I've just spoken to the company that counts stock for three supermarket chains. They want to stop sending people round with handhelds. What they need is a shelf-scanning robot that drives itself along the aisles in opening hours, photographs the shelving on its left and tells the store what's missing or mispriced. They'd take 300 a year. I'm aiming for about €20,000 build cost each, and no more than €60,000 for all the tooling together.

It has to cover shelving from 0.2 to 1.8 m above the floor, standing 0.5 to 0.7 m from its side, at 0.3 mm per pixel or finer, with its own light, in one pass at 0.3 m/s. Between aisles it should do 0.8 m/s. It must run three hours on a charge at an average 400 W, then charge on the docks they already own: 25.6 V nominal, 20 A, two sprung contacts 50 mm apart and 165 mm above the floor, standing 25 mm out. Keep it within 650 mm wide, 700 mm long, 2.2 m tall and 110 kg, and let it turn round inside a 1 m circle. Floors have joints with 5 mm square edges, and door sills 10 mm high, bevelled 1:2.

There'll be shoppers and children all round it. It has to stop for people, stop if it touches something, and have a stop button, with the stops to ISO 13849-1 PL d. A 100 N push at 1.5 m height shouldn't tip it. It also needs a screen facing ahead that says what it's doing. Staff must be able to roll a dead one away without tools, and a technician must be able to change the battery on the shop floor without lifting the robot. Expect 0 to 40 °C including the delivery van, and the odd spilt drink, which mustn't reach the battery.

The designer's answer:

**What the aisle asks for**

- Picture: 1.6 m of shelf height at 0.3 mm per pixel, seen from 0.5 to 0.7 m.
- Energy: 400 W × 3 h = 1,200 Wh.
- Floor: a 5 mm square edge and a 10 mm bevelled sill.
- Stability: 100 N at 1.5 m, or 150 Nm, on a tall, narrow machine.

**Design decisions**

1. **A fixed column of seven cameras.** One fixed 12 Mpx camera spreads about 4,000 pixels over 1.6 m, or 0.4 mm each, which is too coarse. One camera on a lift would have to sweep the whole height each time the robot moves on by a picture's width. With a 12 mm lens that is about 250 mm, or 0.8 s at 0.3 m/s. So seven cameras stand 235 mm apart, with 6, 12, 16 and 25 mm lenses and tilts from 10° down to 10° up. At 0.5 m their fields join from about 0.11 to 2.02 m. The coarsest is the 6 mm lens in the middle: 0.00185 mm pixel × 747 / 6 = 0.23 mm at 0.7 m. Six LED lamps fill the spaces between the cameras.

2. **A spine carries the cameras, not the covers.** Covers that carried the load would save a part, but ABS is some thirty times softer than aluminium, and the scanning slot opens their section. An 80 × 80 extruded 6063 spine with 6 and 4 mm walls stands on a milled foot and is braced to the body frame. Even without the brace, 100 N at 1.5 m bends it 100 × 1,201³ / (3 × 70,000 × 1.30 million) = 0.6 mm. Fourteen stays hold the light baffle and covers clear of the cameras. Each cover is fixed at about half height and can grow 2 mm each way in slots. At 20 K from assembly it needs about 1 mm.

3. **Two driven wheels at the middle, four casters.** A steered wheel would swing the body about a point off its centre. Two driven wheels turn it about its own middle, within 2 × (√(235² + 262.5²) + 50) = 805 mm.

4. **The drives are sprung, the casters are not.** With drive wheels bolted to the chassis, a 5 mm edge under the front casters would lift them 5 × 270 / 450 = 3 mm, and they would lose grip. So each drive trails on an 8 mm steel rocker, pressed down by a damped strut. The strut gives 180 N × 141 / 155 = 163 N at the wheel, and the drive's own weight adds about 50 N. The wheel drops 8 mm and rises 12; the 10 mm sill asks for 6 and 10.

5. **Motors sized by the floor edge.** The front casters carry about 315 N, and a 5 mm edge asks 315 × 18.7 / 32.5 = 181 N. Two 24 V, 150 W gearmotors of 25:1 give 12 Nm each at peak, or 320 N at the 150 mm wheels. Going ahead on the level, grip at 0.6 allows at least 0.6 × 425 = 255 N. At 127 rpm the robot does 1.0 m/s. The axle has its own pair of 6004 bearings, so the gearbox carries no wheel load. At worst, with half the robot's weight on one wheel and the side force of a slew, the outer bearing takes 1.7 × 470 + 282 × 75 / 20 = 1,860 N, against a static rating of about 5 kN.

6. **Scanners for people, the skirt for touch.** Braking takes load off the trailing drives, which leaves 255 / (1 + 0.6 × 97.5 / 155) = 185 N of grip, or about 1.9 m/s² at 96 kg. A soft bumper that could stop the robot from 0.8 m/s would need 0.8² / (2 × 1.9) = 168 mm, plus response. In front of a 600 mm body that breaks the length limit. So two 270° safety scanners look out through a 23 mm gap above the skirt and guard every faster movement. The skirt floats on four acetal glides, gives 10 mm and has eight switches round it, which trip after 1.5 mm. It is meant to protect at the creep speed of 0.12 m/s, where braking takes 3.8 of the 8.5 mm left. The other 4.7 mm give controller and brakes 39 ms to respond, still to be tested; if they need longer, the creep must be slower. The safety controller reads both wheels' speeds, and the robot docks and reverses only at creep.

7. **Battery low and to the right.** A 25.6 V, 60 Ah lithium iron phosphate pack holds 1,536 Wh, so three hours use 78% of it. Its 18 kg lie 174 to 258 mm above the floor and 47 mm right of centre, against the mast's weight. It slides out sideways on acetal rails, over the right wheel. The lid above it overhangs the chassis tub, so spills run off outside.

8. **Tooling money decides the covers.** At 300 a year, an injection mould for the hood alone could take most of the €60,000. Thermoforming needs only simple one-sided tools, and asks for draft: the body leans 3.5°, the skirt 1.2° and the mast's lands 1.1°. Undercuts such as the brow over the floor camera are separate pieces, bonded on.

**Making 300 a year**

- Laser-cut and bent: the tub in 3 mm S235; the body frame and its trays in 2 mm 5052. Neither needs tools of its own.
- Laser-cut flat: 6 mm 6061 deck, steel rockers, acrylic windows, ABS skirt rims.
- Thermoformed in 3 mm ABS: skirt, body shells, hood, mast covers and cap. The dome on top is 2.5 mm smoked acrylic.
- Sawn from extrusions and drilled in jigs: spine and lamp sinks.
- Milled: bearing housings, with both bearings in one bore, mast foot, dock block and glides.
- Flame-cut from 30 mm S235, faced to 28 mm and drilled: the two ballast plates.
- Turned: hubs, axles, spacers, posts. The polyurethane tread is moulded over the hub.
- Sintered nylon: brow and camera turret, which would not repay a mould.
- Bought: gearmotors, casters, dampers, battery, scanners, safety controller, computers, cameras, display.

**Wires that cross moving parts**

- Motor and feedback leads cross to the rockers in free bows; the speed leads are tied just above the rockers' axis.
- One trunk climbs from base to body. Camera data and lamp current run on opposite sides of the spine.
- The main fuse is 35 A; the average draw is 400 / 25.6 = 16 A.

**Assembly and service**

1. Fit nuts, bumper switches, glides, dock, driver and brake release to the tub.
2. Add rockers with drives, struts, casters with the ballast plates over the rear pair, base wiring and battery tray.
3. Close the base with posts, lid and deck; slide the battery in.
4. Build the mast on a bench, then dowel and bolt it to the deck.
5. Add scanners, fans, frame, computers and display; brace the mast.
6. Fit skirt, light band, mast covers, shells, hood, cap and dome.

To change the battery, take off the front skirt and one clamp, four screws in all, and unplug two leads.

**Check against the brief**

- Shelf 0.2 to 1.8 m: met, 0.11 to 2.02 m at 0.5 m, and more further out.
- 0.3 mm per pixel: met, 0.23 mm at worst. The middle band depends on the wide lens. How sharp each lens stays from 0.5 to 0.7 m has to be worked out, the 25 mm one first, and the apertures set to suit.
- Missing or mispriced goods: not shown. The image computer and radio are in the model; the software that reads the shelves and reports to the store is not.
- Own light: six lamps; exposure at speed to be tested.
- Speed: 0.4 m/s scanning and 1.0 m/s travelling; met by the gearing.
- Three hours at 400 W: met with a new pack, with 22% left; at 0 °C to be tested.
- Existing docks: met, contacts 50 mm apart at 165 mm, and 15 mm behind the skirt's face, where the dock's 25 mm reach them; the charging circuit takes 20 A. A floor joint where it backs in may stop it, so the floor before each dock must be checked.
- Size: met, 570 × 625 × 2,000 mm.
- Mass: about 96 kg by estimate, with 6 kg of ballast; to be weighed.
- 1 m circle: met, 805 mm.
- Edges and sill: met on paper going ahead, to be tested. Astern, thrust unloads the drives to 185 / 0.6 = 308 N. The rear casters then carry about half of the other 883 − 308 = 575 N and all 59 N of the ballast, or 346 N, and a 5 mm edge asks 346 × 18.7 / 32.5 = 199 N against 185 N of grip. So edges and sill may both stop it, and the navigation turns it round and crosses them only going ahead.
- Stop button: met, on the hood's rear, 860 mm up.
- Stops to PL d: scanners and controller are rated for it; the whole chain is to be validated, with the narrow shadows that the posts and the cable trunk cast in the scanners' gap.
- 100 N push at 1.5 m: not yet sure from behind or sideways. On aluminium risers it would topple there at 95 N or less, and the hatch keeps the front casters from standing further forward. So two 28 mm steel plates stand over the rear casters in the risers' place. They add 6 kg, 0.417 m behind the front wheels, and so 59 × 0.417 / 1.5 = 16 N, which makes 111 N at most. But the sprung drives let it lean until they have dropped 8 mm, 180 mm behind the front wheels. That takes off 942 × 8 / 180 / 1.5 = 28 N for each metre of its centre of gravity's height, so above about 0.4 m it falls short. That height has to be worked out, and ballast added at the tail if need be. A push test must confirm that it holds 100 N. From in front, with the rear wheels 0.22 m behind the middle, it holds 942 × 0.22 / 1.5 = 138 N, less 942 × 8 / 220 / 1.5 = 23 N for each metre of the same height, so more than 100 N even at 1 m; sideways is to be worked out with the casters' wheels turned inward, and tested.
- Screen: met, 10.1 inch, facing ahead.
- Dead robot: a knob under the tail opens both brakes without tools; the rolling force is to be tested.
- Battery change: met, without lifting the robot.
- 0 to 40 °C: the mast covers' and scan window's growth fits their slots and holes; the bonded joints between plastic and aluminium, and the electronics, are to be tested.
- Spills: to be tested.
- Cost and tooling: not costed; both have to be added up from suppliers' prices before any tool is ordered. Thermoformed covers, laser-cut sheet and sawn profiles serve both aims.
- Stop for people and at a touch: missed. Going ahead faster than creep, a low object that scanners and floor cameras all miss is struck at full speed; and above the skirt, no switch feels a touch. The first needs a third safety scanner, low between the front casters and looking out through the hatch; its mount, its window and its input to the safety controller have to be worked out, and how flat a hand or foot it sees has to be tested. The second needs pressure-sensitive edges round the body and up the mast, wired to the safety controller; their places have to be worked out. From 1.0 m/s the robot still runs on 1.0² / (2 × 1.9) = 0.26 m after a touch, plus response, so how hard it pushes a person has to be tested.

The model that follows has neither the low scanner nor the touch edges. Both hold up release, and so does the push test: without them the robot must not run among shoppers. The rule for edges and sills is software, and must be in before release too.

design.py (build123d, millimetres) builds the pieces and their assembly, and ends with product, the parts list, where each made piece names the folder of its shop programs. Its other words: bodies: what moves as one, the first standing still; joins: how the copies of a body hold; joints: a tree, each at 0 in the pose drawn; stops: copies that meet at the end of a range; loops: pins that close a linkage; couples: gears, screws, belts and cables; followers: pushed along until they touch; rolls: how it runs on the floor; springs: their two ends; cables: drawn only; order: each copy with the way it comes from, and how far; show: about six seconds of the product at work; along: threaded on before the wire is fixed; yearly: how many are made in a year; spec: the ratings, loads, sizes and flows of such a product; drives: what moves each axis; harnesses: wires and cables with their ends, holds and runs, cut to length. Part 1 of 5:

FILE: design.py
"""Shelf-scanning robot: a differential-drive base, a tapered body with a display, and a fixed mast of cameras and lamps.

The display faces -Y. The mast stands at +X, which is the robot's own left.
"""

from contextlib import contextmanager
from functools import cache
from math import asin, cos, degrees, radians, sin, sqrt, tan

from build123d import *


def grid(xs, ys):
    return [(x, y) for x in xs for y in ys]


def four(x, y):
    return grid((-x, x), (-y, y))


def shifted(points, by):
    return [(x + by[0], y + by[1]) for x, y in points]


def circle_of(d, count=4, start=45):
    return [(d / 2 * cos(radians(start + 360 * k / count)), d / 2 * sin(radians(start + 360 * k / count))) for k in range(count)]


# ---- Stock and standards
WALL, STEEL, ALU, PLATE, PANE = 3, 3, 2, 6, 2  # covers, chassis sheet, body sheet, deck plate, windows
BOND = 0.15  # glue line
PITCH = {2: 0.4, 3: 0.5, 4: 0.7, 5: 0.8, 6: 1, 8: 1.25}
TAP_DRILL = {3: 2.5, 4: 3.3, 5: 4.2, 6: 5, 8: 6.8}
CLEAR = {2: 2.4, 3: 3.4, 4: 4.5, 5: 5.5, 6: 6.6, 8: 9}  # ISO 273 medium
CLINCH = {3: (4.2, 6.3, 1.5), 4: (5.4, 7.9, 2), 5: (6.4, 8.7, 2), 6: (8.7, 11, 4)}  # hole, body, height
STANDOFF_D, STANDOFF_L = 4.2, 12
SUNK = 2.24  # ISO 10642 head over thread
DOWEL, DOWEL_PRESS, DOWEL_SLIP = 6, 5.97, 6.05
GROMMET_HOLE, GROMMET_BORE, PLUG_HOLE, LEAD_HOLE, TIE_H, LUG_T = 32, 26, 14, 10, 5, 1
PCB = 1.6

# ---- Outside
WIDTH, LENGTH, HEIGHT, CORNER = 560, 600, 2000, 50
SKIRT_LOW, SKIRT_KNEE, SKIRT_TOP = 40, 72, 270
SKIRT_W, SKIRT_L = 570, 625  # the bumper stands proud of the light band: at the ends by more than its whole stroke
RIM_Z, RIM_W, RIM_R = SKIRT_TOP - WALL, 28, 42  # the skirt's rim laps over the base's lid at every place of its stroke
SKIRT_EDGE = RIM_Z - BOND
SKIRT_DRAFT, SKIRT_FOOT, KNEE_R = 1.2, 37, 30  # angles from upright, and the blend between them
TAIL_LOW, TAIL_ARCH_W, TAIL_ARCH_TOP = 56, 490, 88  # the skirt's lower edge rises behind the rear casters
TAIL_SLOT, TAIL_SLOT_AT = (50, 6), (240, 140)
SKIRT_SCREW, KNOB_HOLE = (187, 200), 50
HATCH_W, HATCH_TOP, HATCH_GAP = 434, 197, 1.5
HATCH_SCREWS = grid((-197, 197), (165,))
RECESS_Y, RECESS_Z, RECESS_W, RECESS_H = -70, 124, 180, 56
BAND_LOW, BAND_TOP = 293, 313
LEAN, SIDE_R, FRONT_R = 3.5, 5700, 5000  # all walls leave the band at this angle; sides and front curve inward
ROOF_Y, ROOF_Z, ROOF_R, SHOULDER = -215, 1028, 1700, 35
BODY_TOP, HOOD_LOW, SPLIT_Y, SEAM = 693, 697, 200, 1
PANEL_LOW, PANEL_TOP, SCORE_W, SCORE_DEPTH = 405, 900, 2, 0.8  # the seam round the rear panel is a routed line
FRONT_ARCH, SIDE_ARCH, ARCH_H = 262, 300, 15
SCREEN_W, SCREEN_H, SCREEN_R, SCREEN_Z = 214, 140, 22, 850
BROW_W, BROW_Z, BROW_OUT, BROW_UP, BROW_DOWN = 244, 658, 14, 24, 13
PORT_X, PORT_Z, PORT_W, PORT_H = 17, 636, 36, 30
TAIL_PORT, TAIL_PORT_Z = (64, 42), 350  # for the floor camera that looks astern
STOP_Z, STOP_HOLE, RESET_X = 860, 22.3, -55  # IEC 60947-5-1 panel holes
HOOD_SCREWS = grid((-60, 60), (714,))
MAST_IN, MAST_OUT, MAST_DEPTH, MAST_TOP, CAP_H = 106, 283, 260, 1870, 11
MAST_LANDS, MAST_DRAFTS, MAST_RADII = (40, 72), (8, 3), (25, 10)  # inner face, scanning face
LAND_DRAFT = 1.1
MAST_BROW_X, MAST_BROW_Z, MAST_BROW_W = 199, 1468, 116
EYE_X, EYE_Z, SLOT_Z, LOWER_EYE_X = 238, 1597, 1534, 243
MAST_HOLE, MAST_HOLE_D = (250, 1230), 12  # in the rear cover
MAST_OPEN = ((262, BAND_TOP), (200, 930))  # inside the body the covers end along this line
SEAM_SCREW_Y, SEAM_SCREW_Z, HEAD_ROOM = 22, (1030, 1290, 1550, 1810), 1.5  # the last: room for the hood to lift past their heads
SCAN_W, LIP_SCREW_Y, LIP_SCREW_Z = 90, 60, (340, 710, 1080, 1450, 1820)
COVER_SLOT, COVER_GAP = (7, 4), 2  # one pair of screws locates each mast cover; at the others it can grow 2 mm each way, or 38 K
PANE_SCREWS, PANE_HOLE = grid((-38, 38), range(-750, 671, 355)), 5  # the holes let the acrylic grow by 1 mm each way
VENT, VENTS = (110, 6), grid((196,), (-116, -105, -94, 94, 105, 116))  # in the mast's cap
TOP_X, TOP_W, TOP_DRAFT, TOP_WALL = 227, 96, 2.6, 2.5

# ---- Chassis
FLOOR_Z = 132
FLOOR_TOP = FLOOR_Z + STEEL
TUB_X, TUB_Y, TUB_H, TUB_CORNER, WHEEL_ARCH = 260, 287, 40, 42, (132, 21)  # a drive wheel comes off through its arch
WHEEL_CROWN = (84, 32, 10)  # and rises into its crown, in the tub and the battery's clamp
ROCKER_ROOM, ROCKER_ROOM_Y = (60, 66), 19  # the floor is open wherever a rocker rises through it, with its rubber stop squeezed
POSTS = grid((-125, 125), (-185,)) + grid((-235, 235), (240,))
POST_D, SLEEVE_D, POST_THREAD, LID_Z, LID_IN = 25, 20, 20, RIM_Z - 1 - ALU, 14.5
POST_L, SLEEVE_L = LID_Z - FLOOR_TOP, BAND_LOW - LID_Z - ALU
# The skirt floats on four glides: it gives fore and aft and to both sides, and it turns. Eight switches centre it, and eight rubber stops end its stroke.
BUMPER_Z, BUMPER_TRAVEL, BUMPER_TURN = 156, 10, 2.4
BUMPER_X, BUMP_STOP_X, BUMP_STOP_H = 175, 145, 10
FLANK_SWITCH_Y, FLANK_STOP_Y, FLANK_STOP_H = (-190, 140), 228, 6.4
FLANK_T, FLANK_Y, FLANK_TOP, SKIRT_LUG_Y, SKIRT_LUG_W, SKIRT_LUG_TOP = 3, (-255, 174), 188, 220, 80, 168
TONGUE_X, TONGUE_Z, TONGUE_W = 243, 82, 60
GLIDE_X, GLIDE_Y, GLIDE, GLIDE_LIP, GLIDE_SCREWS = 236, (-125, 206), (50, 40), 8, grid((-15,), (-10, 10))
GLIDE_SLOT, GLIDE_DEPTH, GLIDE_MOUTH, GLIDE_FLARE, GLIDE_H = FLANK_T + 1, 29, 8, 60, FLOOR_Z - TONGUE_Z + GLIDE_LIP
GLIDE_TUBE, GLIDE_HOLE = (10, 1.5), 10.2  # diameter and wall
GLIDE_SLOT_Z, GLIDE_VEE = GLIDE_LIP + GLIDE_SLOT / 2, GLIDE_MOUTH / 2 / tan(radians(GLIDE_FLARE / 2))
BARREL, BARREL_HOLE, PLUNGER_TIP, PLUNGER_TRAVEL, BUMPER_NUT_H = (-6, 10), 10.3, 22.1, 12, 2.5  # from the inside of the tub's end wall
BATTERY, BATTERY_FOOT, BATTERY_PLAY, MAT_T, MAT_SQUEEZE = (420, 270, 84), (22, 30), 1, 3, 0.3  # it lies under the lid, clear of the scanners' plane
BATTERY_AT = (BATTERY[0] / 2 + MAT_T - MAT_SQUEEZE - TUB_X, -31)
PAN_Z, PAN_L, PAN_T, RAIL, RAIL_X = 165, 510, 3, (400, 30, 6), -55  # high enough for the battery to slide out over the right wheel
PILLAR_X, RAIL_Y, PILLAR_D, PILLAR_THREAD = (-115, 115), (BATTERY_AT[1] - 90, BATTERY_AT[1] + 90), 20, 13
PAN_TOP, PILLAR_L, PILLARS = PAN_Z + PAN_T, PAN_Z - FLOOR_TOP, grid(PILLAR_X, RAIL_Y)
LIP_Z, LIP_L, LIP_FLARE = PAN_TOP + RAIL[2] + BATTERY_FOOT[1] + 0.5, 18, 4  # hook and clamp reach over the battery's feet
HOOK_W, HOOK_SCREWS, HOOK_NOTCH = 100, grid((19,), (-35, 35)), (12, 34)  # the notch clears an ear of the fuse holder
CLAMP_W, CLAMP_Z, CLAMP_SCREWS = 240, 162, grid((-110, 110), (0,))
DOCK_Z, DOCK_BASE, DOCK_BOSS, TUB_REAR_H = 165, (130, 40, 8), (86, 28, 9), 57
DOCK_SCREWS, DOCK_PINS, DOCK_R = four(55, 11), grid((-25, 25), (0,)), 8
CONTACT_D, CONTACT_L, CONTACT_SHANK, CONTACT_HOLE, CONTACT_THREAD = 20, 33, 8, 8.2, 17
WASHER_T, NUT_H = 1.6, 5.2  # DIN 9021 and ISO 4032, M6
DOCK_STUD = DOCK_BASE[2] + DOCK_BOSS[2] + WASHER_T + NUT_H  # from a contact's head to the face of its first nut
SWITCH_AT, SWITCH_Z, SWITCH_SCREWS = (238, -130), 215, grid((-15, 15), (-16,))
RELEASE_AT, RELEASE_HOLE, RELEASE_PULL, LEVER_X, LEVER_R, SHEATH_Y, SHEATH_D = (0, 236), (92, 195), 8, 24.5, 40, 18, 4  # the hand release of the brakes, under the tail
SHEATH_BOW = (42, 100, 100)  # each sheath crosses to its rocker in a free bow
TRUNK_AT, MOTOR_HOLES, SPEED_HOLE = (-88, -208), grid((-62, 0, 62), (128,)), (-132, -228)
BAFFLE_AT, BAFFLE_W, BAFFLE_SCREWS = (-30, 0), 390, grid((-170, 170), (-16,))  # in the blind sector of both scanners

# ---- Drive: places along the axle count from the robot's middle
WHEEL_D, WHEEL_W, TRACK, HUB_D = 150, 40, 480, 138
RATIO = 25
ENCODER_X, BRAKE_X, MOTOR_X, GEARBOX_X, FLANGE_X = 5, 21, 44, 96, 150
PILOT_D, PILOT_L, SHAFT_D, GEARBOX_SCREWS = 40, 9, 14, circle_of(52)  # size 62 planetary gearbox flange
HOUSING_X = FLANGE_X + PLATE
HOUSING_W, HOUSING_H, BLOCK_L, HOUSING_L, NOSE_D, THROAT_D = 90, 70, 58, 76, 66, 37
FLANGE_SCREWS, SHIELD_SCREWS = four(37, 24), circle_of(54)
HOUSING_SCREWS, HOUSING_DOWELS = grid((182, 203), (-33, 33)), grid((168, 203), (0,))
AXLE_D, BEARING_D, BEARING_W, SPACER_L = 20, 42, 12, 8  # 6004: k6 seats, H7 bore
BEARING_X = HOUSING_X + HOUSING_L - 2 * BEARING_W - SPACER_L
HUB_X = BEARING_X + 2 * (BEARING_W + SPACER_L)
AXLE_X, TAIL_L, COLLAR_D, AXLE_L = 178, 18, 26, 78
SLIP, SEAT_OVER, HUB_RIM = 0.03, 0.008, HUB_D - 12  # play of a keyed seat; k6; inside of the hub's rim
FLANGE_THREAD, SHIELD_THREAD, HOUSING_THREAD, AXLE_THREAD, DOWEL_DEPTH = 12, 10, 15, 20, 8
INNER_SPACER, OUTER_SPACER = (COLLAR_D, AXLE_D + 0.1, SPACER_L), (BEARING_D - 0.2, THROAT_D, SPACER_L)
COUPLING_D, COUPLING_L, BOSS_L, END_WASHER = 28, 35, 17, 4
HUB_GROOVE, HUB_GROOVE_Z, HUB_POCKET, HUB_POCKETS = (5, 1.5), 12, (6, 2.5), 12  # the tread's keys: width and depth, place, diameter and depth, count
TAIL_KEY, WHEEL_KEY, KEY_L = (5, 3, 9), (6, 3.5, 70), 14  # DIN 6885: width, depth in the shaft, place on the axle

# ---- Casters and rockers
CASTER_D, CASTER_W, CASTER_H, TRAIL, CASTER_SCREWS = 75, 25, 104, 25, four(23, 23)
FRONT_CASTER, REAR_CASTER, RISER_W = (198, -205), (172, 245), 65
BALLAST = [(55, 220), (115, 220), (115, 175), (208, 175), (208, 229), (224, 229), (224, 286), (55, 286)]  # clear of strut, glide, post screw and brake release
ROCKER_X, ROCKER_W, ROCKER_T, ROCKER_Z, SWING = 80, 88, 8, WHEEL_D / 2 + HOUSING_H / 2, (-3, 4.5)  # the wheel drops 8 and rises 12
PIVOT_Y, PIVOT_BLOCK, BLOCK_SCREWS = -155, (40, 25), four(30, 13.5)
PIVOT_Z, ROCKER_TOP = ROCKER_Z - PIVOT_BLOCK[1] / 2, ROCKER_Z + ROCKER_T
PIN_D, CLIP_D, CLIP_T, BUSH_D, BUSH_L, BUSH_RIM = 10, 8, 1, 12, 10, 2
HANGER_W, HANGER_SCREWS = ROCKER_W + 2 * BUSH_RIM + 0.6, four(28, 10)  # inside
PIN_GROOVE, GROOVE_W, PIN_L, PIN_HOLE = HANGER_W / 2 + STEEL + 0.3, 1.1, 106, PIN_D + 0.05
ROCKER_STOP_H, ROCKER_STOP = 5, (158, PIVOT_Y + 105)
STRUT_L, STRUT_LEAN, STRUT_DROOP, STRUT_BUMP = 100, 30, 8, 14  # eye to eye, its angle from level, and its stroke each way
STRUT_BLOCK, STRUT_BLOCK_X, STRUT_EYE, STRUT_SCREWS, STRUT_THREAD = (20, 40, 30), 202, 20, grid((0,), (-14, 14)), 12
STRUT_Y, STRUT_Z = HOUSING_W / 2 + STRUT_EYE, FLOOR_Z - STRUT_EYE - STRUT_L * sin(radians(STRUT_LEAN))  # the lower eye
SHOULDER_D, SHOULDER_L = 8, 20  # ISO 7379
DAMPER_MOUTH, DAMPER_PISTON = 43, 56  # from its lower eye
SPRING_WIRE, SPRING_D, SPRING_COILS, SPRING_FREE, SPRING_L, SPRING_SEAT = 3.5, 30, 4.5, 60, 50, 24  # 18 N/mm, 180 N as fitted

# ---- Body frame
DECK_TOP = BAND_LOW + PLATE
FRAME_X, FRAME_Y, LOWER_Z, UPPER_Z = 212, 150, 420, 686
UPPER_TOP = UPPER_Z + ALU
FRAME_SCREW_X, FRAME_LIP = (-170, 0, 170), 13
TRAY_SCREWS = grid((-60, 60), (LOWER_Z + 16,))
TRAY_HOLES = [(-178, -95), (-178, 100), (120, -185), (112, 210)]
LUG_W, LUG_REACH, LUG_Z, LUG_HOLE, HOOD_LUG_T, STOP_PLATE_T = 24, 26, 16, 6, 3, 3
FRONT_LUGS = [(270, -150), (270, 150), (180, -120), (180, 120), (0, -235)]  # the wall's bearing, and the place along it
REAR_LUGS = [(90, -190), (90, 190), (0, 215)]
TOP_LUG_X, TOP_LUG_Y, STUD_Y, STUD_H, SOCKET_HOLE = 206, 162, 192, 7, 12
STRIP_IN, STRIP_W, STRIP_END = 7, 8, -160
SCANNER_W, SCANNER_H, SCANNER_CASE, SCANNER_HEAD, SCAN_PLANE = 80, 95, 48, (74, 62), 67.5  # a safety scanner of the UAM-05LP's size; it hangs head down
SCANNER_Y, SCANNER_Z = -230, (SKIRT_TOP + BAND_LOW) / 2 + SCAN_PLANE
SCANNER_SCREWS, SCANNER_FEET, SCANNER_LEADS, LEAD_WINDOW = four(30, 30), four(53, 25), (11, 26), (40, 14)
HEAD_HOLE, DOME_HOLE, DOME_BORE = 78, 72, 66  # in the deck, the lid and its grommet
TAIL_KNEE, TAIL_LOOK, TAIL_REACH = 233, 45, 50  # the camera astern sees the floor from 120 mm behind the skirt
FAN, FAN_H, FILTER_T, FILTER_TAB, GUARD_T, GRILLE_T = 80, 25, 3, 34, 5, 1.5
FANS, FAN_SCREWS = grid((-184, -102, 102), (220,)), four(71.5 / 2, 71.5 / 2)  # 80 mm fan frame
DISPLAY, DISPLAY_SCREWS, DISPLAY_FEET = (236, 162, 14), four(75, 50), grid((-70, 70), (-196,))
PORT_FEET, LOOK_DOWN = grid((PORT_X - 12, PORT_X + 12), (-175,)), 30
BOARDS = {"Safety board": (160, 100), "Power board": (150, 110), "Lamp board": (160, 100), "LED board": (50, 150)}
BOARD_AT = {"Safety board": (-25, -224), "Power board": (-80, -65), "Lamp board": (-10, 62)}
BOARD_SCREWS = {name: four(w / 2 - 6, h / 2 - 6) for name, (w, h) in BOARDS.items()}
VOLTS, LEDS, LED_PITCH, LED_PLUG = 25.6, 6, 20, (16.5, 50)
LAMP_HEADER, HEADER_PEGS = (69, -14), grid((5.8,), (-5.35, 5.35))  # Molex 43045-1200
# Each connector of the boards: what it serves, and its nets from pin 1 on
PINS = {
    "Safety board": {"J1": ("battery", "GND BAT"), "J2": ("drives", "GND DRIVE"), "J3": ("body", "GND +24V"), "J4": ("dock", "GND DOCK"),
                     "J5": ("front bumpers", "TEST_A FRONT_A TEST_B FRONT_B"), "J6": ("rear bumpers", "TEST_A REAR_A TEST_B REAR_B TEST_A BRAKES_SET"),
                     "J7": ("trunk", "SAFE GND TEST_A TEST_B FRONT_A FRONT_B REAR_A REAR_B BRAKES_SET STO_A HALTED STO_B GND RUN_A DOCKED RUN_B CANH CANL"),
                     "J8": ("drive control", "STO_A HALTED RUN_A STO_B RUN_B GND CANH CANL"), "J9": ("battery data", "CANH CANL GND - - - - - WAKE COIL")},
    "Power board": {"J1": ("supply", "GND +24V"), "J2": ("trunk", "CANH CANL GND - - -"),
                    "J3": ("image computer", "+24V_IMAGE GND"), "J4": ("navigation computer", "+24V_NAV GND"),
                    "J5": ("upper loom", "CANH CANL GND +12V +12V - - - GND GND"),
                    "J6": ("safety controller", "CANH CANL GND -"), "J7": ("network switch", "+12V GND"),
                    "J8": ("lamp board", "+24V_LAMP +12V +5V CANH GND GND GND CANL")},
    "Lamp board": {"J1": ("supply", "+24V_LAMP +12V +5V CANH GND GND GND CANL"),
                   "J2": ("lamps", " ".join(f"LAMP{k}_{pole}" for pole in "AK" for k in range(1, 7))),
                   "J3": ("trigger", "+5V TRIGGER"), "J4": ("band and fans", "+12V +12V +12V +12V RED GND GND GND GREEN BLUE")},
    "LED board": {"J1": ("lamp", "LAMP_A LAMP_K")},
}

# ---- Mast inside
SPINE, SPINE_WALLS, SPINE_PORTS = 80, (6, 4), four(20, 31)
SPINE_X = MAST_IN + WALL + SPINE / 2
SPINE_BACK, SPINE_FACE = SPINE_X - SPINE / 2, SPINE_X + SPINE / 2
FOOT_W, FOOT_T, FOOT_SCREWS, FOOT_DOWELS = 144, 15, four(60, 60), grid((0,), (-60, 60))
CROWN_T, PORT_THREAD, FOOT_COUNTERBORE = 8, 22, (14, 8.5)
CROWN, CROWN_X = (152, 170, 20), 194  # the top plate lies on the flat inside the mast's cap
SPINE_Z, CROWN_Z = DECK_TOP + FOOT_T, MAST_TOP - WALL - CROWN_T
BRACE_FEET, BRACE_SCREWS = grid((70,), (-25, 25)), grid((-22, 22), (UPPER_TOP + 85,))
MASK_T, MAST_MIDDLE = 3, (BAND_TOP + MAST_TOP - CAP_H) / 2
MASK_X = MAST_OUT - WALL - MASK_T
CAMERA_PITCH, CAMERA_X, CAMERA_W, CAMERA_CLAMP = 235, 226, 36, 22
CAMERA_Z = [390 + k * CAMERA_PITCH for k in range(7)]
CAMERA_TILT = (-10, -10, -10, 0, 10, 5, 5)  # each field overlaps the next on the shelving
CAMERA_LENS = ("Fixed lens",) * 3 + ("Wide lens", "Tele lens", "Focusing lens", "Fixed lens")
C_MOUNT, LENS_X = 25.4, 12  # C-mount, 1 inch x 32
CAMERA_SCREWS = grid((0, -CAMERA_CLAMP), (0,))
BRACKET_H, BRACKET_SCREWS, MASK_SCREWS = 72, grid((-6,), (-28, 28)), grid((-31, 31), (-34,))
STAY_D, STAY_L, STAY_SPIGOT, STAY_RELIEF, STAY_THREAD, TOMMY_HOLE = 12, MASK_X - SPINE_FACE, 8, (4.6, 1.5), 8, (3, 60)
LAMP_Z = [z + CAMERA_PITCH / 2 for z in CAMERA_Z[:-1]]
SINK_L, SINK_H, PAD_T, SINK_SCREWS = 150, 64, 0.5, [(-32, -50), (32, 50)]
EYE_Y, EYE_FEET = -102, grid((179,), (1650, 1668))
CAP_SCREWS = grid((135, 255), (-75, 75))
TURRET_W, TURRET_H, TURRET_EYE, TURRET_SCREWS, CROWN_HOLE = 48, 108, 88, grid((-31, 31), (0,)), (TOP_X - 12, 0)
RANGER_AT = (TOP_X + 8, 0)

# ---- Bought units in cases with two mounting ears
EAR_T = 3
# name: size, screw, places of the screws along each ear, sockets {name: (plug, face, across, up)}
UNITS = {
    "Motor driver": ((120, 70, 28), 4, (-45, 45), {
        "supply": ("XT60", "+Z", -35, 22), "control": ("Micro-Fit 2x4", "+Z", 35, 22),
        **{f"{kind} {side}": (plug, "+Z", side * x, -8) for side in (-1, 1)
           for kind, plug, x in (("phases", "MR30", 49), ("brake", "Micro-Fit 2x1", 32), ("sensors", "Micro-Fit 2x6", 13))}}),
    "Safety controller": ((70, 110, 45), 4, (0,), {
        "base": ("Micro-Fit 2x8", "+X", -30, 34), "bus": ("JST XH 3", "+X", 5, 34), "buttons": ("Micro-Fit 2x3", "+X", 35, 34),
        "scanner 1": ("Micro-Fit 2x5", "-X", -30, 34), "scanner 2": ("Micro-Fit 2x5", "+Z", -20, 30),
        "left speed": ("Micro-Fit 2x4", "+X", -5, 14), "right speed": ("Micro-Fit 2x4", "+X", 20, 14)}),
    "Main fuse": ((30, 50, 26), 4, (0,), {"in": ("screw", "+X", 0, 15), "out": ("screw", "-X", 0, 15)}),
    "Image computer": ((150, 220, 80), 4, (-55, 55), {
        "supply": ("Mini-Fit 2x1", "-X", -60, 45), "net": ("RJ45", "-X", 70, 45),
        **{f"camera {k}": ("USB-A", "+X", -100 + 22 * (k % 4), 44 + 22 * (k // 4)) for k in range(7)}}),
    "Navigation computer": ((150, 200, 70), 4, (-55, 55), {
        "supply": ("Mini-Fit 2x1", "-X", -30, 50), "bus": ("Micro-Fit 2x2", "-X", -5, 50), "net": ("RJ45", "-X", 70, 45),
        "video": ("HDMI", "+Z", 25, -30), "sound": ("JST XH 2", "+Z", -20, -80),
        "inertial": ("USB-A", "+X", 75, 20), "port": ("USB-A", "+X", -86, 16), "tail": ("USB-A", "+X", 75, 50),
        **{f"mast {k}": ("USB-A", "+X", -80 + 24 * k, 38) for k in range(3)},
        **{f"top {k}": ("USB-C", "+X", -75 + 16 * k, 58) for k in range(5)}}),
    "Network switch": ((70, 110, 28), 4, (0,), {
        "supply": ("Micro-Fit 2x1", "-X", -45, 15), **{f"net {k}": ("RJ45", "-X", -22 + 21 * k, 15) for k in range(4)},
        "net 4": ("RJ45", "+X", -20, 15)}),
    "Radio": ((80, 60, 30), 4, (0,), {
        "supply": ("Micro-Fit 2x1", "+Z", 0, 0), "net": ("RJ45", "-X", 0, 18),
        "aerial 0": ("SMA", "+X", -15, 16), "aerial 1": ("SMA", "+X", 15, 16)}),
    "Antenna": ((22, 22, 20), 4, (0,), {"lead": ("lead", "-X", 0, 12)}),
    "Inertial unit": ((36, 36, 22), 4, (0,), {"data": ("USB-C", "+X", 0, 14)}),
    "Speaker": ((40, 60, 28), 4, (0,), {"lead": ("lead", "+X", 0, 20)}),
    "Depth camera": ((26, 104, 20), 3, (0,), {"data": ("USB-C", "-X", -20, 8)}),
    "Floor camera": ((26, 22, 16), 3, (0,), {"data": ("USB-C", "-Z", 0, 0)}),
    "Laser ranger": ((24, 16, 32), 3, (0,), {"data": ("USB-C", "-Z", 0, 0)}),
    "Top camera": ((22, 16, 9), 2, (0,), {"data": ("JST GH 4", "-Z", 0, 0)}),
}
# plug: width, height and depth of its socket
SOCKETS = {"XT90": (21, 10, 10), "XT60": (15, 8, 8), "MR30": (14, 6, 6), "Mini-Fit 2x1": (10, 6, 9), "Micro-Fit 2x1": (7.3, 4.3, 6),
           **{f"Micro-Fit 2x{n}": (3 * n + 1.3, 7.3, 6) for n in range(2, 9)}, "RJ45": (12, 8, 13), "USB-A": (13, 6, 12),
           "USB-C": (9, 3.4, 6.5), "HDMI": (15, 5.6, 9), "SMA": (6.4, 6.4, 4), "JST XH 2": (7.7, 6, 5),
           "JST XH 3": (10.2, 6, 5), "JST GH 4": (6.7, 4.6, 3), "screw": (8, 8, 8)}
DRIVER_AT, IMAGE_AT, FUSE_AT, NETWORK_Z = (0, 196), (-60, 0), (218, BATTERY_AT[1]), 570
ON_TRAY = [("Navigation computer", -45, -10, 0), ("Radio", -66, 198, 0), ("Antenna", 62, 216, 0), ("Antenna", 160, 183, 0),
           ("Inertial unit", 95, 160, -90), ("Speaker", -140, -190, 90)]  # x, y, turn


# ======================================================================================================================
# Planes and features
# ======================================================================================================================
UP, DOWN, FRONT, REAR, LEFT, RIGHT = (0, 0, 1), (0, 0, -1), (0, -1, 0), (0, 1, 0), (1, 0, 0), (-1, 0, 0)
STANDING = (Align.CENTER, Align.CENTER, Align.MIN)
FLIP = Rot(180, 0, 0)


def level(z):
    return Plane.XY.offset(z)


def across(x):
    """Sketch coordinates are y and z; the normal is +X."""
    return Plane.YZ.offset(x)


def facing(y):
    """Sketch coordinates are x and z; the normal is -Y."""
    return Plane.XZ.offset(-y)


def spots(frame, points, z=0):
    frame = frame.location if isinstance(frame, Plane) else frame
    return [frame * Pos(x, y, z) for x, y in points]


def holes(frame, points, d, depth):
    """Holes sunk from a face, against its normal."""
    with Locations(*spots(frame, points, -depth)):
        Cylinder(d / 2, depth, align=STANDING, mode=Mode.SUBTRACT)


def tapped(frame, points, m, depth):
    """Blind threads, with the tap drill's run-out under them."""
    holes(frame, points, m, depth)
    holes(frame, points, TAP_DRILL[m], depth + 3 * PITCH[m])


def countersunk(frame, points, m, depth):
    with Locations(*spots(frame, points)):
        CounterSinkHole(CLEAR[m] / 2, SUNK * m / 2, depth, 90)


def rod(d, start, end, mode=Mode.ADD):
    with Locations((0, 0, start)):
        Cylinder(d / 2, end - start, align=STANDING, mode=mode)


def bore(d, start, end):
    rod(d, start, end, Mode.SUBTRACT)


def panel(plane, w, h, r=0, at=((0, 0),)):
    with BuildSketch(plane) as sketch:
        with Locations(*at):
            RectangleRounded(w, h, r) if r else Rectangle(w, h)
    return sketch.sketch


def outline(plane, points, r=0):
    area = sum(a[0] * b[1] - b[0] * a[1] for a, b in zip(points, [*points[1:], points[0]]))
    with BuildSketch(plane) as sketch:
        Polygon(*points[::1 if area > 0 else -1], align=None)
        if r:
            fillet(sketch.vertices(), r)
    return sketch.sketch


def disc(plane, d, at):
    with BuildSketch(plane) as sketch:
        with Locations(at):
            Circle(d / 2)
    return sketch.sketch


def plan(z, inset, width=WIDTH, length=LENGTH):
    """The robot's footprint, drawn in by inset."""
    return panel(level(z), width - 2 * inset, length - 2 * inset, CORNER - inset)


def cut(sketch, depth, both=False):
    extrude(sketch, amount=depth, both=both, mode=Mode.SUBTRACT)


def between(low, high):
    """Trims the part to two heights."""
    extrude(panel(level(low), 2 * LENGTH, 2 * LENGTH), amount=high - low, mode=Mode.INTERSECT)


def turned(profile):
    """A body of revolution about Z, from (diameter, z) corners."""
    revolve(outline(Plane.XZ, [(d / 2, z) for d, z in profile]), Axis.Z)


def bent(plane, points, t, width, radius=None):
    """A bent strip, centred on the plane. The points lie on one of its faces, and the metal lies to their left."""
    radius = radius or t
    corners = [Vector(p) for p in points]
    ways = [(b - a).normalized() for a, b in zip(corners, corners[1:])]
    lefts = [Vector(-w.Y, w.X) for w in ways]
    mitres = [lefts[0], *((a + b) / (1 + a.dot(b)) for a, b in zip(lefts, lefts[1:])), lefts[-1]]
    others = [p + m * t for p, m in zip(corners, mitres)]
    with BuildSketch(plane) as section:
        Polygon(*corners, *others[::-1], align=None)
        for k in range(1, len(points) - 1):
            inner, outer = (others[k], corners[k]) if ways[k - 1].cross(ways[k]).Z > 0 else (corners[k], others[k])
            fillet(section.vertices().sort_by_distance(inner)[0], radius)
            fillet(section.vertices().sort_by_distance(outer)[0], radius + t)
    extrude(section.sketch, amount=width / 2, both=True)


def reach(z, half, radius=None, inset=0):
    """How far a wall of the body stands from the middle at height z. Without a radius it is the flat rear wall."""
    lean = radians(LEAN)
    if not radius:
        return half - (z - BAND_TOP) * tan(lean) - inset / cos(lean)
    return half - radius * cos(lean) + sqrt((radius - inset) ** 2 - (z - BAND_TOP + radius * sin(lean)) ** 2)


def side_x(z, inset=0):
    return reach(z, WIDTH / 2, SIDE_R, inset)


def front_y(z, inset=0):
    return -reach(z, LENGTH / 2, FRONT_R, inset)


def rear_y(z, inset=0):
    return reach(z, LENGTH / 2, None, inset)


def front_face(z, x=0):
    """The plane that touches the body's front at height z; its normal points out."""
    lean = degrees(asin((z - BAND_TOP) / FRONT_R + sin(radians(LEAN))))
    return Pos(x, front_y(z), z) * Rot(90 - lean, 0, 0)


def rear_face(z, x=0):
    return Pos(x, rear_y(z), z) * Rot(0, 0, 180) * Rot(90 - LEAN, 0, 0)


def skirt_in(z):
    """How far the skirt's outside lies inside its upper edge at height z."""
    return (SKIRT_TOP - max(z, SKIRT_KNEE)) * tan(radians(SKIRT_DRAFT)) + max(SKIRT_KNEE - z, 0) * tan(radians(SKIRT_FOOT))


def skirt_face(turn, along, z):
    """A plane on the skirt's outside: turn 0 is the front, 90 the left side."""
    return Rot(0, 0, turn) * Pos(along, skirt_in(z) - (SKIRT_W if turn % 180 else SKIRT_L) / 2, z) * Rot(90 + SKIRT_DRAFT, 0, 0)


def ear_screws(unit):
    (_, depth, _), m, xs, _ = UNITS[unit]
    return grid(xs, (-depth / 2 - m - 2, depth / 2 + m + 2))


def socket_frame(unit, name):
    """The mouth of a unit's socket; Z points out."""
    (w, d, h), _, _, sockets = UNITS[unit]
    _, face, u, v = sockets[name]
    return {"+X": Plane((w / 2, u, v), REAR, LEFT), "-X": Plane((-w / 2, u, v), REAR, RIGHT), "+Y": Plane((u, d / 2, v), LEFT, REAR),
            "+Z": Plane((u, v, h), LEFT, UP), "-Z": Plane((u, v, 0), LEFT, DOWN)}[face].location


TRAY_UNITS = [(name, Pos(x, y, UPPER_TOP) * Rot(0, 0, turn)) for name, x, y, turn in ON_TRAY]
TOP_LUGS = [(180, -TOP_LUG_Y), (180, TOP_LUG_Y), (0, -TOP_LUG_Y), (0, TOP_LUG_Y)]  # the last holds the rear shell
TRAY_NUTS = [tuple(s.position)[:2] for name, at in TRAY_UNITS for s in spots(at, ear_screws(name))] + four(TOP_LUG_X, TOP_LUG_Y) + DISPLAY_FEET
DISPLAY_BACK = front_face(SCREEN_Z) * Pos(0, 0, -WALL - PANE - 2 - DISPLAY[2])
PORT_SEAT = Pos(PORT_X, -236, PORT_Z + 15) * Rot(90 + LOOK_DOWN, 0, 0)
BROW_SEAT = Pos(LOWER_EYE_X - 1, EYE_Y + 8, MAST_BROW_Z + 8) * Rot(90 + LOOK_DOWN, 0, 0)
BROW_EARS = BROW_SEAT * Rot(0, 0, 90)  # the camera lies across, on standoffs, so that it stands close behind the middle of its opening
EYE_SEAT = Pos(EYE_X, EYE_Y, 1562) * Rot(90, 0, 0)
CAMERA_SIDE = Pos(0, CAMERA_W / 2) * Rot(-90, 0, 0)
CAMERA_SOCKETS = {plug: Pos(x, -CAMERA_W / 2) * Rot(90, 0, 90) for plug, x in (("USB-C", -2), ("JST GH 4", -18))}
DISPLAY_SOCKETS = {"HDMI": Pos(20, 0) * FLIP, "Micro-Fit 2x1": Pos(-35, 0) * FLIP}
SWITCH_TERMINALS = [Pos(-20, 0, -14) * Rot(0, -90, 0), Pos(8, 0, -36) * FLIP]
BATTERY_SOCKET, BATTERY_DATA = spots(across(BATTERY[0] / 2 - BATTERY_FOOT[0]), [(80, 58), (-70, 50)])
STOP_SOCKET = Pos(0, 0, -34) * FLIP
BATTERY_SEAT = Pos(*BATTERY_AT, PAN_TOP + RAIL[2])
FUSE_SEAT, SWITCH_SEAT = Pos(*FUSE_AT, PAN_TOP) * Rot(0, 0, 90), Pos(*SWITCH_AT, PAN_TOP) * Rot(0, 0, -90)
HOOK_SEAT, CLAMP_SEAT = Pos(*BATTERY_AT, PAN_TOP) * Pos(BATTERY[0] / 2, 0), Plane((-TUB_X, BATTERY_AT[1], CLAMP_Z), FRONT, RIGHT).location
RELEASE_SEAT = Pos(*RELEASE_AT, FLOOR_Z) * FLIP
SCANNER_SEATS = [Rot(0, 0, turn) * Pos(0, SCANNER_Y) for turn in (0, 180)]
TAIL_FOOT = SCANNER_SEATS[1] * Pos(0, 0, SCANNER_Z + ALU)
TAIL_SEAT = Pos(0, -TAIL_KNEE - SCANNER_Y) * Rot(90 + TAIL_LOOK, 0, 0) * Pos(0, TAIL_REACH)  # on its bracket
GLIDE_SEATS = [Pos(x, y, FLOOR_Z - GLIDE_H) * Rot(0, 0, 180 * (x < 0)) for x, y in grid((-GLIDE_X, GLIDE_X), GLIDE_Y)]
CASTER_SEATS = {(end, side): Pos(side * x, y) for end, (x, y) in (("front", FRONT_CASTER), ("rear", REAR_CASTER)) for side in (1, -1)}
STRUT_SEATS = {side: Pos(side * STRUT_BLOCK_X, STRUT_Y + STRUT_L * cos(radians(STRUT_LEAN)), FLOOR_Z) * FLIP for side in (1, -1)}
HUB_POCKET_SEATS = [Rot(0, 0, 360 * k / HUB_POCKETS) * across(HUB_D / 2).location for k in range(HUB_POCKETS)]
# The M6 nuts in the tub's floor, seen from below
FLOOR_NUTS = [Pos(spot.position.X, spot.position.Y, FLOOR_Z) * FLIP
              for seats, points in ((CASTER_SEATS.values(), CASTER_SCREWS), (STRUT_SEATS.values(), STRUT_SCREWS), (GLIDE_SEATS, GLIDE_SCREWS),
                                    ([Pos(x, PIVOT_Y) for x in (-ROCKER_X, ROCKER_X)], HANGER_SCREWS))
              for seat in seats for spot in spots(seat, points)]


def side_view(frame, v, w=0):
    """y and z of a point that lies v up and w out on a leaning face."""
    return tuple((frame * Pos(0, v, w)).position)[1:]


# ======================================================================================================================
# Covers: each is a skin less the same skin drawn in by the wall
# ======================================================================================================================
@cache
def skirt_skin(inset):
    foot, draft = radians(SKIRT_FOOT), radians(SKIRT_DRAFT)
    knee = SKIRT_KNEE + inset * (1 / cos(foot) - 1) / (tan(foot) - tan(draft))
    low, high = SKIRT_LOW - 10 + inset, SKIRT_TOP + 10 + inset
    with BuildPart() as skin:
        loft([plan(z, skirt_in(z) + wall, SKIRT_W, SKIRT_L) for z, wall in ((low, inset / cos(foot)), (knee, inset), (high, inset))], ruled=True)
        fillet(skin.edges().filter_by_position(Axis.Z, knee - 0.1, knee + 0.1), KNEE_R - inset)
    return skin.part


@cache
def body_skin(inset):
    heights = (BAND_LOW - inset, BODY_TOP, ROOF_Z + 20)
    side = [(side_x(z, inset), z) for z in heights]
    front = [(front_y(z, inset), z) for z in heights]
    with BuildPart() as skin:
        with BuildSketch(Plane.XZ):
            with BuildLine():
                ThreePointArc(*side)
                other = ThreePointArc(*[(-x, z) for x, z in side])
                Line(side[0], other @ 0)
                Line(side[2], other @ 1)
            make_face()
        extrude(amount=LENGTH, both=True)
        with BuildSketch(Plane.YZ):
            with BuildLine():
                ThreePointArc(*front)
                Polyline(front[2], *[(rear_y(z, inset), z) for z in heights[::-2]], front[0])
            make_face()
            with Locations((ROOF_Y, ROOF_Z - ROOF_R)):
                Circle(ROOF_R - inset, mode=Mode.INTERSECT)
        extrude(amount=WIDTH, both=True, mode=Mode.INTERSECT)
        fillet(skin.edges().filter_by(lambda e: e.bounding_box().size.Z > 300), CORNER - inset)
        fillet(skin.faces().sort_by(Axis.Z)[-1].edges(), SHOULDER - inset)
    return skin.part


def land_x(face, y):
    """The outside of the mast's inner face (0) or scanning face (1), so far from the seam."""
    rise = (MAST_LANDS[face] - y) * tan(radians(LAND_DRAFT))
    return MAST_OUT + rise if face else MAST_IN - rise


def mast_plan(z, inset):
    """The mast's section: nearly flat lands at the seam, drafted flanks, round corners."""
    half = MAST_DEPTH / 2
    inner, outer = ((half - land) * tan(radians(draft)) for land, draft in zip(MAST_LANDS, MAST_DRAFTS))
    points = [(MAST_IN, -MAST_LANDS[0]), (MAST_IN + inner, -half), (MAST_OUT - outer, -half), (MAST_OUT, -MAST_LANDS[1])]
    with BuildSketch(level(z)) as sketch:
        Polygon((land_x(0, 0), 0), *points, (land_x(1, 0), 0), *[(x, -y) for x, y in points[::-1]], align=None)
        for (x, _), r in zip(points[1:3], MAST_RADII):
            fillet([v for v in sketch.vertices() if abs(v.X - x) < 0.01], r)
        if inset:
            offset(amount=-inset, kind=Kind.INTERSECTION)
    return sketch.sketch


def brow_section(depth, inset):
    """A section of the mast's brow, so far behind its ridge."""
    grow = lambda slope: depth * slope - inset * sqrt(1 + slope ** 2)
    top, low = 3 + grow(BROW_UP / BROW_OUT), -3 - grow(BROW_DOWN / BROW_OUT)
    return panel(facing(depth - BROW_OUT - MAST_DEPTH / 2), MAST_BROW_W + 2 * grow(0.6), top - low, at=[(MAST_BROW_X, MAST_BROW_Z + (top + low) / 2)])


@cache
def mast_skin(inset):
    with BuildPart() as skin:
        loft([brow_section(inset, inset), brow_section(BROW_OUT + 12, inset)], ruled=True)
        fillet(skin.edges() - skin.faces().sort_by(Axis.Y)[-1].edges(), 5 - inset)
        extrude(mast_plan(BAND_LOW - inset, inset), amount=MAST_TOP - BAND_LOW + 2 * inset)
        fillet(skin.edges(Select.NEW), 5 + inset)
    return skin.part


@cache
def cap_skin(inset):
    low, high, slope = MAST_TOP - CAP_H - 20 - inset, MAST_TOP - inset, tan(radians(3))
    with BuildPart() as skin:
        loft([mast_plan(z, inset + (z - MAST_TOP + CAP_H) * slope) for z in (low, high)], ruled=True)
        fillet(skin.edges().group_by(Axis.Z)[-1], 8 - inset)
    return skin.part


@cache
def top_skin(inset):
    with BuildPart() as skin:
        heights = (-8 - inset, HEIGHT - MAST_TOP - inset)
        drawn_in = [inset + z * tan(radians(TOP_DRAFT)) for z in heights]
        loft([panel(level(z), TOP_W - 2 * d, TOP_W - 2 * d, 18 - d) for z, d in zip(heights, drawn_in)], ruled=True)
        fillet(skin.edges().group_by(Axis.Z)[-1], 8 - inset)
    return skin.part


def hatch_opening():
    return panel(facing(-SKIRT_L / 2), HATCH_W, 2 * HATCH_TOP, 10)


def dock_opening():
    return panel(facing(SKIRT_L / 2), DOCK_BOSS[0] + 12, DOCK_BOSS[1] + 12, 12, [(0, DOCK_Z)])


def recess_opening(side):
    return panel(across(side * SKIRT_W / 2), RECESS_W, RECESS_H, 10, [(RECESS_Y, RECESS_Z)])


def tail_arch():
    return panel(facing(SKIRT_L / 2), TAIL_ARCH_W, 2 * TAIL_ARCH_TOP, 30)


def tail_slot(side):
    return skirt_face(90 * side, side * TAIL_SLOT_AT[0], TAIL_SLOT_AT[1])


def knob_opening():
    return disc(across(SKIRT_W / 2), KNOB_HOLE, (SWITCH_AT[1], SWITCH_Z))


def wheel_openings():
    swing, run = 2 * TRAIL + CASTER_D + 8 + 2 * BUMPER_TRAVEL, SPLIT_Y - 50
    return [opening for side in (-1, 1) for opening in (panel(Plane.XY, WHEEL_W + 2 * BUMPER_TRAVEL + 6, WHEEL_D + 2 * BUMPER_TRAVEL + run, 6, [(side * TRACK / 2, run / 2)]),
                                                        disc(Plane.XY, swing, (side * FRONT_CASTER[0], FRONT_CASTER[1])))]


def skirt_screws():
    return [skirt_face(90 * side, side * SKIRT_SCREW[0], SKIRT_SCREW[1]) * Rot(0, 0, 180 * (side < 0)) for side in (-1, 1)]


def make_front_skirt():
    """Front and both sides."""
    with BuildPart() as skirt:
        add(skirt_skin(0))
        add(skirt_skin(WALL), mode=Mode.SUBTRACT)
        between(SKIRT_LOW, SKIRT_EDGE)
        split(bisect_by=facing(SPLIT_Y))
        cut(hatch_opening(), -50)
        cut(knob_opening(), -10)
        for side in (-1, 1):
            cut(recess_opening(side), 10, both=True)
        for opening in wheel_openings():
            cut(opening, FLOOR_Z)
        for spot in skirt_screws():
            holes(spot, [(0, 0)], CLEAR[5], WALL + 1)
    return skirt.part


def make_rear_skirt():
    with BuildPart() as skirt:
        add(skirt_skin(0))
        add(skirt_skin(WALL), mode=Mode.SUBTRACT)
        between(TAIL_LOW, SKIRT_EDGE)
        split(bisect_by=facing(SPLIT_Y + SEAM), keep=Keep.BOTTOM)
        cut(tail_arch(), CORNER)
        cut(dock_opening(), 10)
        for side in (-1, 1):
            with BuildSketch(Plane(tail_slot(side))):
                SlotOverall(*TAIL_SLOT)
            extrude(amount=2 * WALL, both=True, mode=Mode.SUBTRACT)
    return skirt.part


def make_hatch():
    with BuildPart() as hatch:
        bent(Plane.YZ, [(skirt_in(z) - SKIRT_L / 2, z) for z in (HATCH_TOP - HATCH_GAP, SKIRT_KNEE, SKIRT_LOW)], WALL, HATCH_W - 2 * HATCH_GAP, KNEE_R - WALL)
        fillet(hatch.edges().filter_by(lambda e: abs(e.length - WALL) < 0.01).group_by(Axis.Z)[-1], 10 - HATCH_GAP)
        for x, z in HATCH_SCREWS:
            holes(skirt_face(0, x, z), [(0, 0)], CLEAR[5], WALL)
    return hatch.part


def make_skirt_tab():
    """Bonded behind the skirt; carries the nut of a hatch screw or a seam screw"""
    with BuildPart() as tab:
        extrude(panel(Plane.XY, 42, 60, 4, [(11, 0)]), amount=ALU)
        bore(CLINCH[5][0], 0, ALU)
    return tab.part


def skirt_rim():
    """Cemented on the skirt's upper edge. It stiffens that edge and covers the slot round the lid, with 1 mm between them"""
    extrude(plan(0, 0, SKIRT_W, SKIRT_L), amount=WALL)
    cut(panel(Plane.XY, SKIRT_W - 2 * RIM_W, SKIRT_L - 2 * RIM_W, RIM_R), WALL)


def make_front_rim():
    with BuildPart() as rim:
        skirt_rim()
        split(bisect_by=facing(SPLIT_Y))
    return rim.part


def make_rear_rim():
    with BuildPart() as rim:
        skirt_rim()
        split(bisect_by=facing(SPLIT_Y + SEAM), keep=Keep.BOTTOM)
    return rim.part


def flank_angle(start, end, top):
    """An angle whose upright leg lines the skirt's left flank, and whose level leg is the tongue for a glide."""
    wall = [(SKIRT_W / 2 - skirt_in(z) - WALL - BOND, z) for z in (TONGUE_Z, top)]
    bent(facing((start + end) / 2), [(TONGUE_X, TONGUE_Z), *wall], FLANK_T, end - start)


def make_left_flank_plate():
    """Bonded along the whole flank, and seen as the floor of its recess. It carries the skirt, and bears on the side switches and stops"""
    with BuildPart() as plate:
        flank_angle(*FLANK_Y, FLANK_TOP)
        beside = [(TONGUE_X, GLIDE_Y[0] + side * (TONGUE_W + LENGTH) / 2) for side in (-1, 1)]
        cut(panel(level(TONGUE_Z), WIDTH, LENGTH, at=beside), 2 * FLANK_T + 0.5)
        fillet(plate.edges().filter_by(Axis.Z).group_by(Axis.X)[0], 6)
    return plate.part


def make_right_flank_plate():
    with BuildPart() as plate:
        mirror(make_left_flank_plate(), about=Plane.YZ)
    return plate.part


def make_light_band():
    """One half of the band; the halves meet at the sides."""
    x, y = WIDTH / 2, -LENGTH / 2
    with BuildPart() as band:
        bent(Plane.XY, [(-x, -0.2), (-x, y), (x, y), (x, -0.2)], WALL, BAND_TOP - BAND_LOW - 0.4, CORNER - WALL)
    return band.part


def body_shell(low, high):
    """The body's wall between two heights, open where the mast stands."""
    add(body_skin(0))
    add(body_skin(WALL), mode=Mode.SUBTRACT)
    between(low, high)
    cut(mast_notch(), -HEIGHT)


def panel_seam(z, down_to=None):
    """Scores the body's tail at height z, and from there down both sides."""
    y, w = SPLIT_Y + (SEAM - SCORE_W) / 2, SCORE_W
    leg = [(y + w, z - w / 2), (y + w, down_to), (y, down_to)] if down_to else [(y, z - w / 2)]
    with BuildPart(mode=Mode.PRIVATE) as line:
        extrude(outline(Plane.YZ, [(y, z + w / 2), (LENGTH, z + w / 2), (LENGTH, z - w / 2), *leg]), amount=WIDTH, both=True)
        add(body_skin(SCORE_DEPTH), mode=Mode.SUBTRACT)
    add(line.part, mode=Mode.SUBTRACT)


def mast_notch():
    with BuildSketch(level(HEIGHT)) as sketch:
        with Locations((0, 0), (-HEAD_ROOM, 0)):
            add(mast_plan(0, -SEAM))
        with Locations((MAST_OUT, 0)):
            Rectangle(100, MAST_DEPTH + 2 * SEAM)
    return sketch.sketch

def port_opening():
    w, h = PORT_W / 2, PORT_H / 2
    return outline(facing(front_y(PORT_Z)), shifted([(-w + 3, -h), (w - 3, -h), (w, h), (-w, h)], (PORT_X, PORT_Z)), 5)


def tail_opening():
    return panel(facing(rear_y(TAIL_PORT_Z)), *TAIL_PORT, 8, [(0, TAIL_PORT_Z)])


def make_front_shell():
    """Front and right side of the lower body."""
    with BuildPart() as shell:
        body_shell(BAND_TOP, BODY_TOP)
        cut(outline(Plane.XY, [(WIDTH, 0), (WIDTH, LENGTH), (-WIDTH, LENGTH), (-WIDTH, SPLIT_Y), (0, SPLIT_Y), (0, 0)]), HEIGHT)
        cut(port_opening(), 10, both=True)
    return shell.part


def make_rear_shell():
    with BuildPart() as shell:
        body_shell(BAND_TOP, BODY_TOP)
        cut(outline(Plane.XY, [(WIDTH, 0), (WIDTH, -LENGTH), (-WIDTH, -LENGTH), (-WIDTH, SPLIT_Y + SEAM), (0, SPLIT_Y + SEAM), (0, 0)]), HEIGHT)
        panel_seam(PANEL_LOW)
        cut(tail_opening(), 10, both=True)
    return shell.part


def make_brow():
    """The ridge over the floor camera's port; bonded on, as it would lock the shell on its tool"""
    with BuildPart() as brow:
        loft([panel(Plane.XY, BROW_W, BROW_UP + BROW_DOWN + 4, 6, [(0, (BROW_UP - BROW_DOWN) / 2)]), panel(level(BROW_OUT), BROW_W - 12, 5, 2)], ruled=True)
        cut(panel(Plane.XY, PORT_W, PORT_H, 4, [(PORT_X, PORT_Z - BROW_Z)]), BROW_OUT)
    return brow.part


def make_port_window():
    with BuildPart() as pane:
        extrude(panel(Plane.XY, PORT_W + 16, PORT_H + 16, 5), amount=PANE)
    return pane.part


def make_tail_window():
    with BuildPart() as pane:
        extrude(panel(Plane.XY, TAIL_PORT[0] + 16, TAIL_PORT[1] + 16, 8), amount=PANE)
    return pane.part


def hood_front(z):
    """A plane at the hood's front that lies parallel to its rear wall, on which the hood rests under the router."""
    return Plane(Pos(0, front_y(z), z) * Rot(90 + LEAN, 0, 0))


def screen_opening():
    return panel(hood_front(SCREEN_Z), SCREEN_W, SCREEN_H - 2, SCREEN_R)


def front_arch():
    x, ramp = FRONT_ARCH / 2, 24
    return outline(hood_front(HOOD_LOW), [(-x - ramp, -60), (x + ramp, -60), (x + ramp, -ARCH_H), (x - ramp, ARCH_H), (-x + ramp, ARCH_H), (-x - ramp, -ARCH_H)], 20)


def side_arch():
    r = (SIDE_ARCH ** 2 / 4 + ARCH_H ** 2) / (2 * ARCH_H)
    with BuildSketch(Plane(Pos(-side_x(HOOD_LOW), 0, HOOD_LOW + ARCH_H) * Rot(0, 0, -90) * Rot(90, 0, 0))) as sketch:
        with Locations((0, -r)):
            Circle(r)
        Rectangle(SIDE_ARCH + 30, 60, mode=Mode.INTERSECT)
    return sketch.sketch


def make_hood():
    with BuildPart() as hood:
        body_shell(HOOD_LOW, HEIGHT)
        for opening in (screen_opening(), front_arch(), side_arch()):
            cut(opening, 40, both=True)
        panel_seam(PANEL_TOP, BODY_TOP)
        for x in (0, RESET_X):
            holes(rear_face(STOP_Z, x), [(0, 0)], STOP_HOLE, WALL + 1)
        for x, z in HOOD_SCREWS:
            holes(rear_face(z, x), [(0, 0)], CLEAR[4], WALL + 1)
    return hood.part


def make_stop_plate():
    """Spreads a blow on the stop button over the hood's wall"""
    with BuildPart() as plate:
        extrude(panel(Plane.XY, 160, 100, 20), amount=STOP_PLATE_T)
        holes(level(STOP_PLATE_T), [(0, 0), (-RESET_X, 0)], STOP_HOLE, STOP_PLATE_T)
    return plate.part


def make_display_window():
    with BuildPart() as pane:
        extrude(panel(Plane.XY, SCREEN_W + 20, SCREEN_H + 20, SCREEN_R), amount=PANE)
    return pane.part


def mast_eyes():
    """The four openings in the mast's front."""
    plane = facing(-MAST_DEPTH / 2 - BROW_OUT - 1)
    return [disc(plane, 24, (EYE_X, EYE_Z)), panel(plane, 26, 48, 12, [(EYE_X, SLOT_Z)]), panel(plane, 34, 17, 5, [(LOWER_EYE_X, MAST_BROW_Z + 28)]),
            outline(plane, shifted([(-20, -2), (-12, -26), (8, -26), (15, -2)], (LOWER_EYE_X, MAST_BROW_Z)), 4)]


def mast_opening():
    (x0, z0), (x1, z1) = MAST_OPEN
    return outline(Plane.XZ, [(0, z0 - 30), (x0, z0 - 30), (x1, z1), (0, z1)], 6)


def scan_opening():
    return panel(across(MAST_OUT), SCAN_W + SEAM, HEIGHT, at=[(0, MAST_MIDDLE)])


def seam_screws(side):
    return [spot * FLIP for spot in spots(across(land_x(0, SEAM_SCREW_Y)), grid((side * SEAM_SCREW_Y,), SEAM_SCREW_Z))]


def lip_screws(side):
    return spots(across(land_x(1, LIP_SCREW_Y)), grid((side * LIP_SCREW_Y,), LIP_SCREW_Z))


def cover_anchors(side):
    """The two screws at half height, which stand in round holes."""
    return [seam_screws(side)[0], lip_screws(side)[2]]


def cover_slots(screws, side):
    return [spot for spot in screws(side) if spot not in cover_anchors(side)]


def mast_cover(side):
    """The half of the mast's wall on that side of the seam."""
    low, high = BAND_TOP + COVER_GAP, MAST_TOP - CAP_H - COVER_GAP
    add(mast_skin(0))
    add(mast_skin(WALL), mode=Mode.SUBTRACT)
    extrude(panel(level(low), 2 * WIDTH, LENGTH, at=[(0, side * (LENGTH + SEAM) / 2)]), amount=high - low, mode=Mode.INTERSECT)
    cut(scan_opening(), 2 * WALL, both=True)
    cut(mast_opening(), MAST_DEPTH, both=True)
    for spot in cover_anchors(side):
        holes(spot * Pos(0, 0, 1), [(0, 0)], CLEAR[3], WALL + 2)
    for x, y, z in (spot.position for spot in cover_slots(seam_screws, side) + cover_slots(lip_screws, side)):
        with BuildSketch(across(x)) as slot:
            with Locations((y, z)):
                SlotOverall(*COVER_SLOT, rotation=90)
        cut(slot.sketch, WALL + 1, both=True)


def make_front_mast_cover():
    with BuildPart() as cover:
        mast_cover(-1)
        for eye in mast_eyes():
            cut(eye, -BROW_OUT - 10)
    return cover.part


def make_rear_mast_cover():
    with BuildPart() as cover:
        mast_cover(1)
        cut(disc(facing(MAST_DEPTH / 2), MAST_HOLE_D, MAST_HOLE), WALL)
    return cover.part


def make_mast_window():
    with BuildPart() as pane:
        extrude(panel(Plane.XY, 50, 190, 5), amount=PANE)
    return pane.part


def make_scan_window():
    """Fills the scanning face between the covers' lips"""
    with BuildPart() as pane:
        extrude(panel(Plane.XY, SCAN_W, MAST_TOP - CAP_H - BAND_TOP - 3, 2), amount=WALL)
        holes(level(WALL), PANE_SCREWS, PANE_HOLE, WALL)
    return pane.part


def cap_opening():
    return panel(level(MAST_TOP), TOP_W - 10, TOP_W - 10, 13, [(TOP_X, 0)])


def make_mast_cap():
    with BuildPart() as cap:
        add(cap_skin(0))
        add(cap_skin(WALL), mode=Mode.SUBTRACT)
        between(MAST_TOP - CAP_H, HEIGHT)
        cut(cap_opening(), -WALL - 1)
        with BuildSketch(level(MAST_TOP)):  # the fans' air leaves here after it has passed the lamps
            with Locations(*VENTS):
                SlotOverall(*VENT)
        extrude(amount=-WALL, mode=Mode.SUBTRACT)
        holes(level(MAST_TOP), CAP_SCREWS, CLEAR[3], WALL)
    return cap.part


def make_top_cover():
    with BuildPart() as cover:
        add(top_skin(0))
        add(top_skin(TOP_WALL), mode=Mode.SUBTRACT)
        between(0, HEIGHT)
    return cover.part
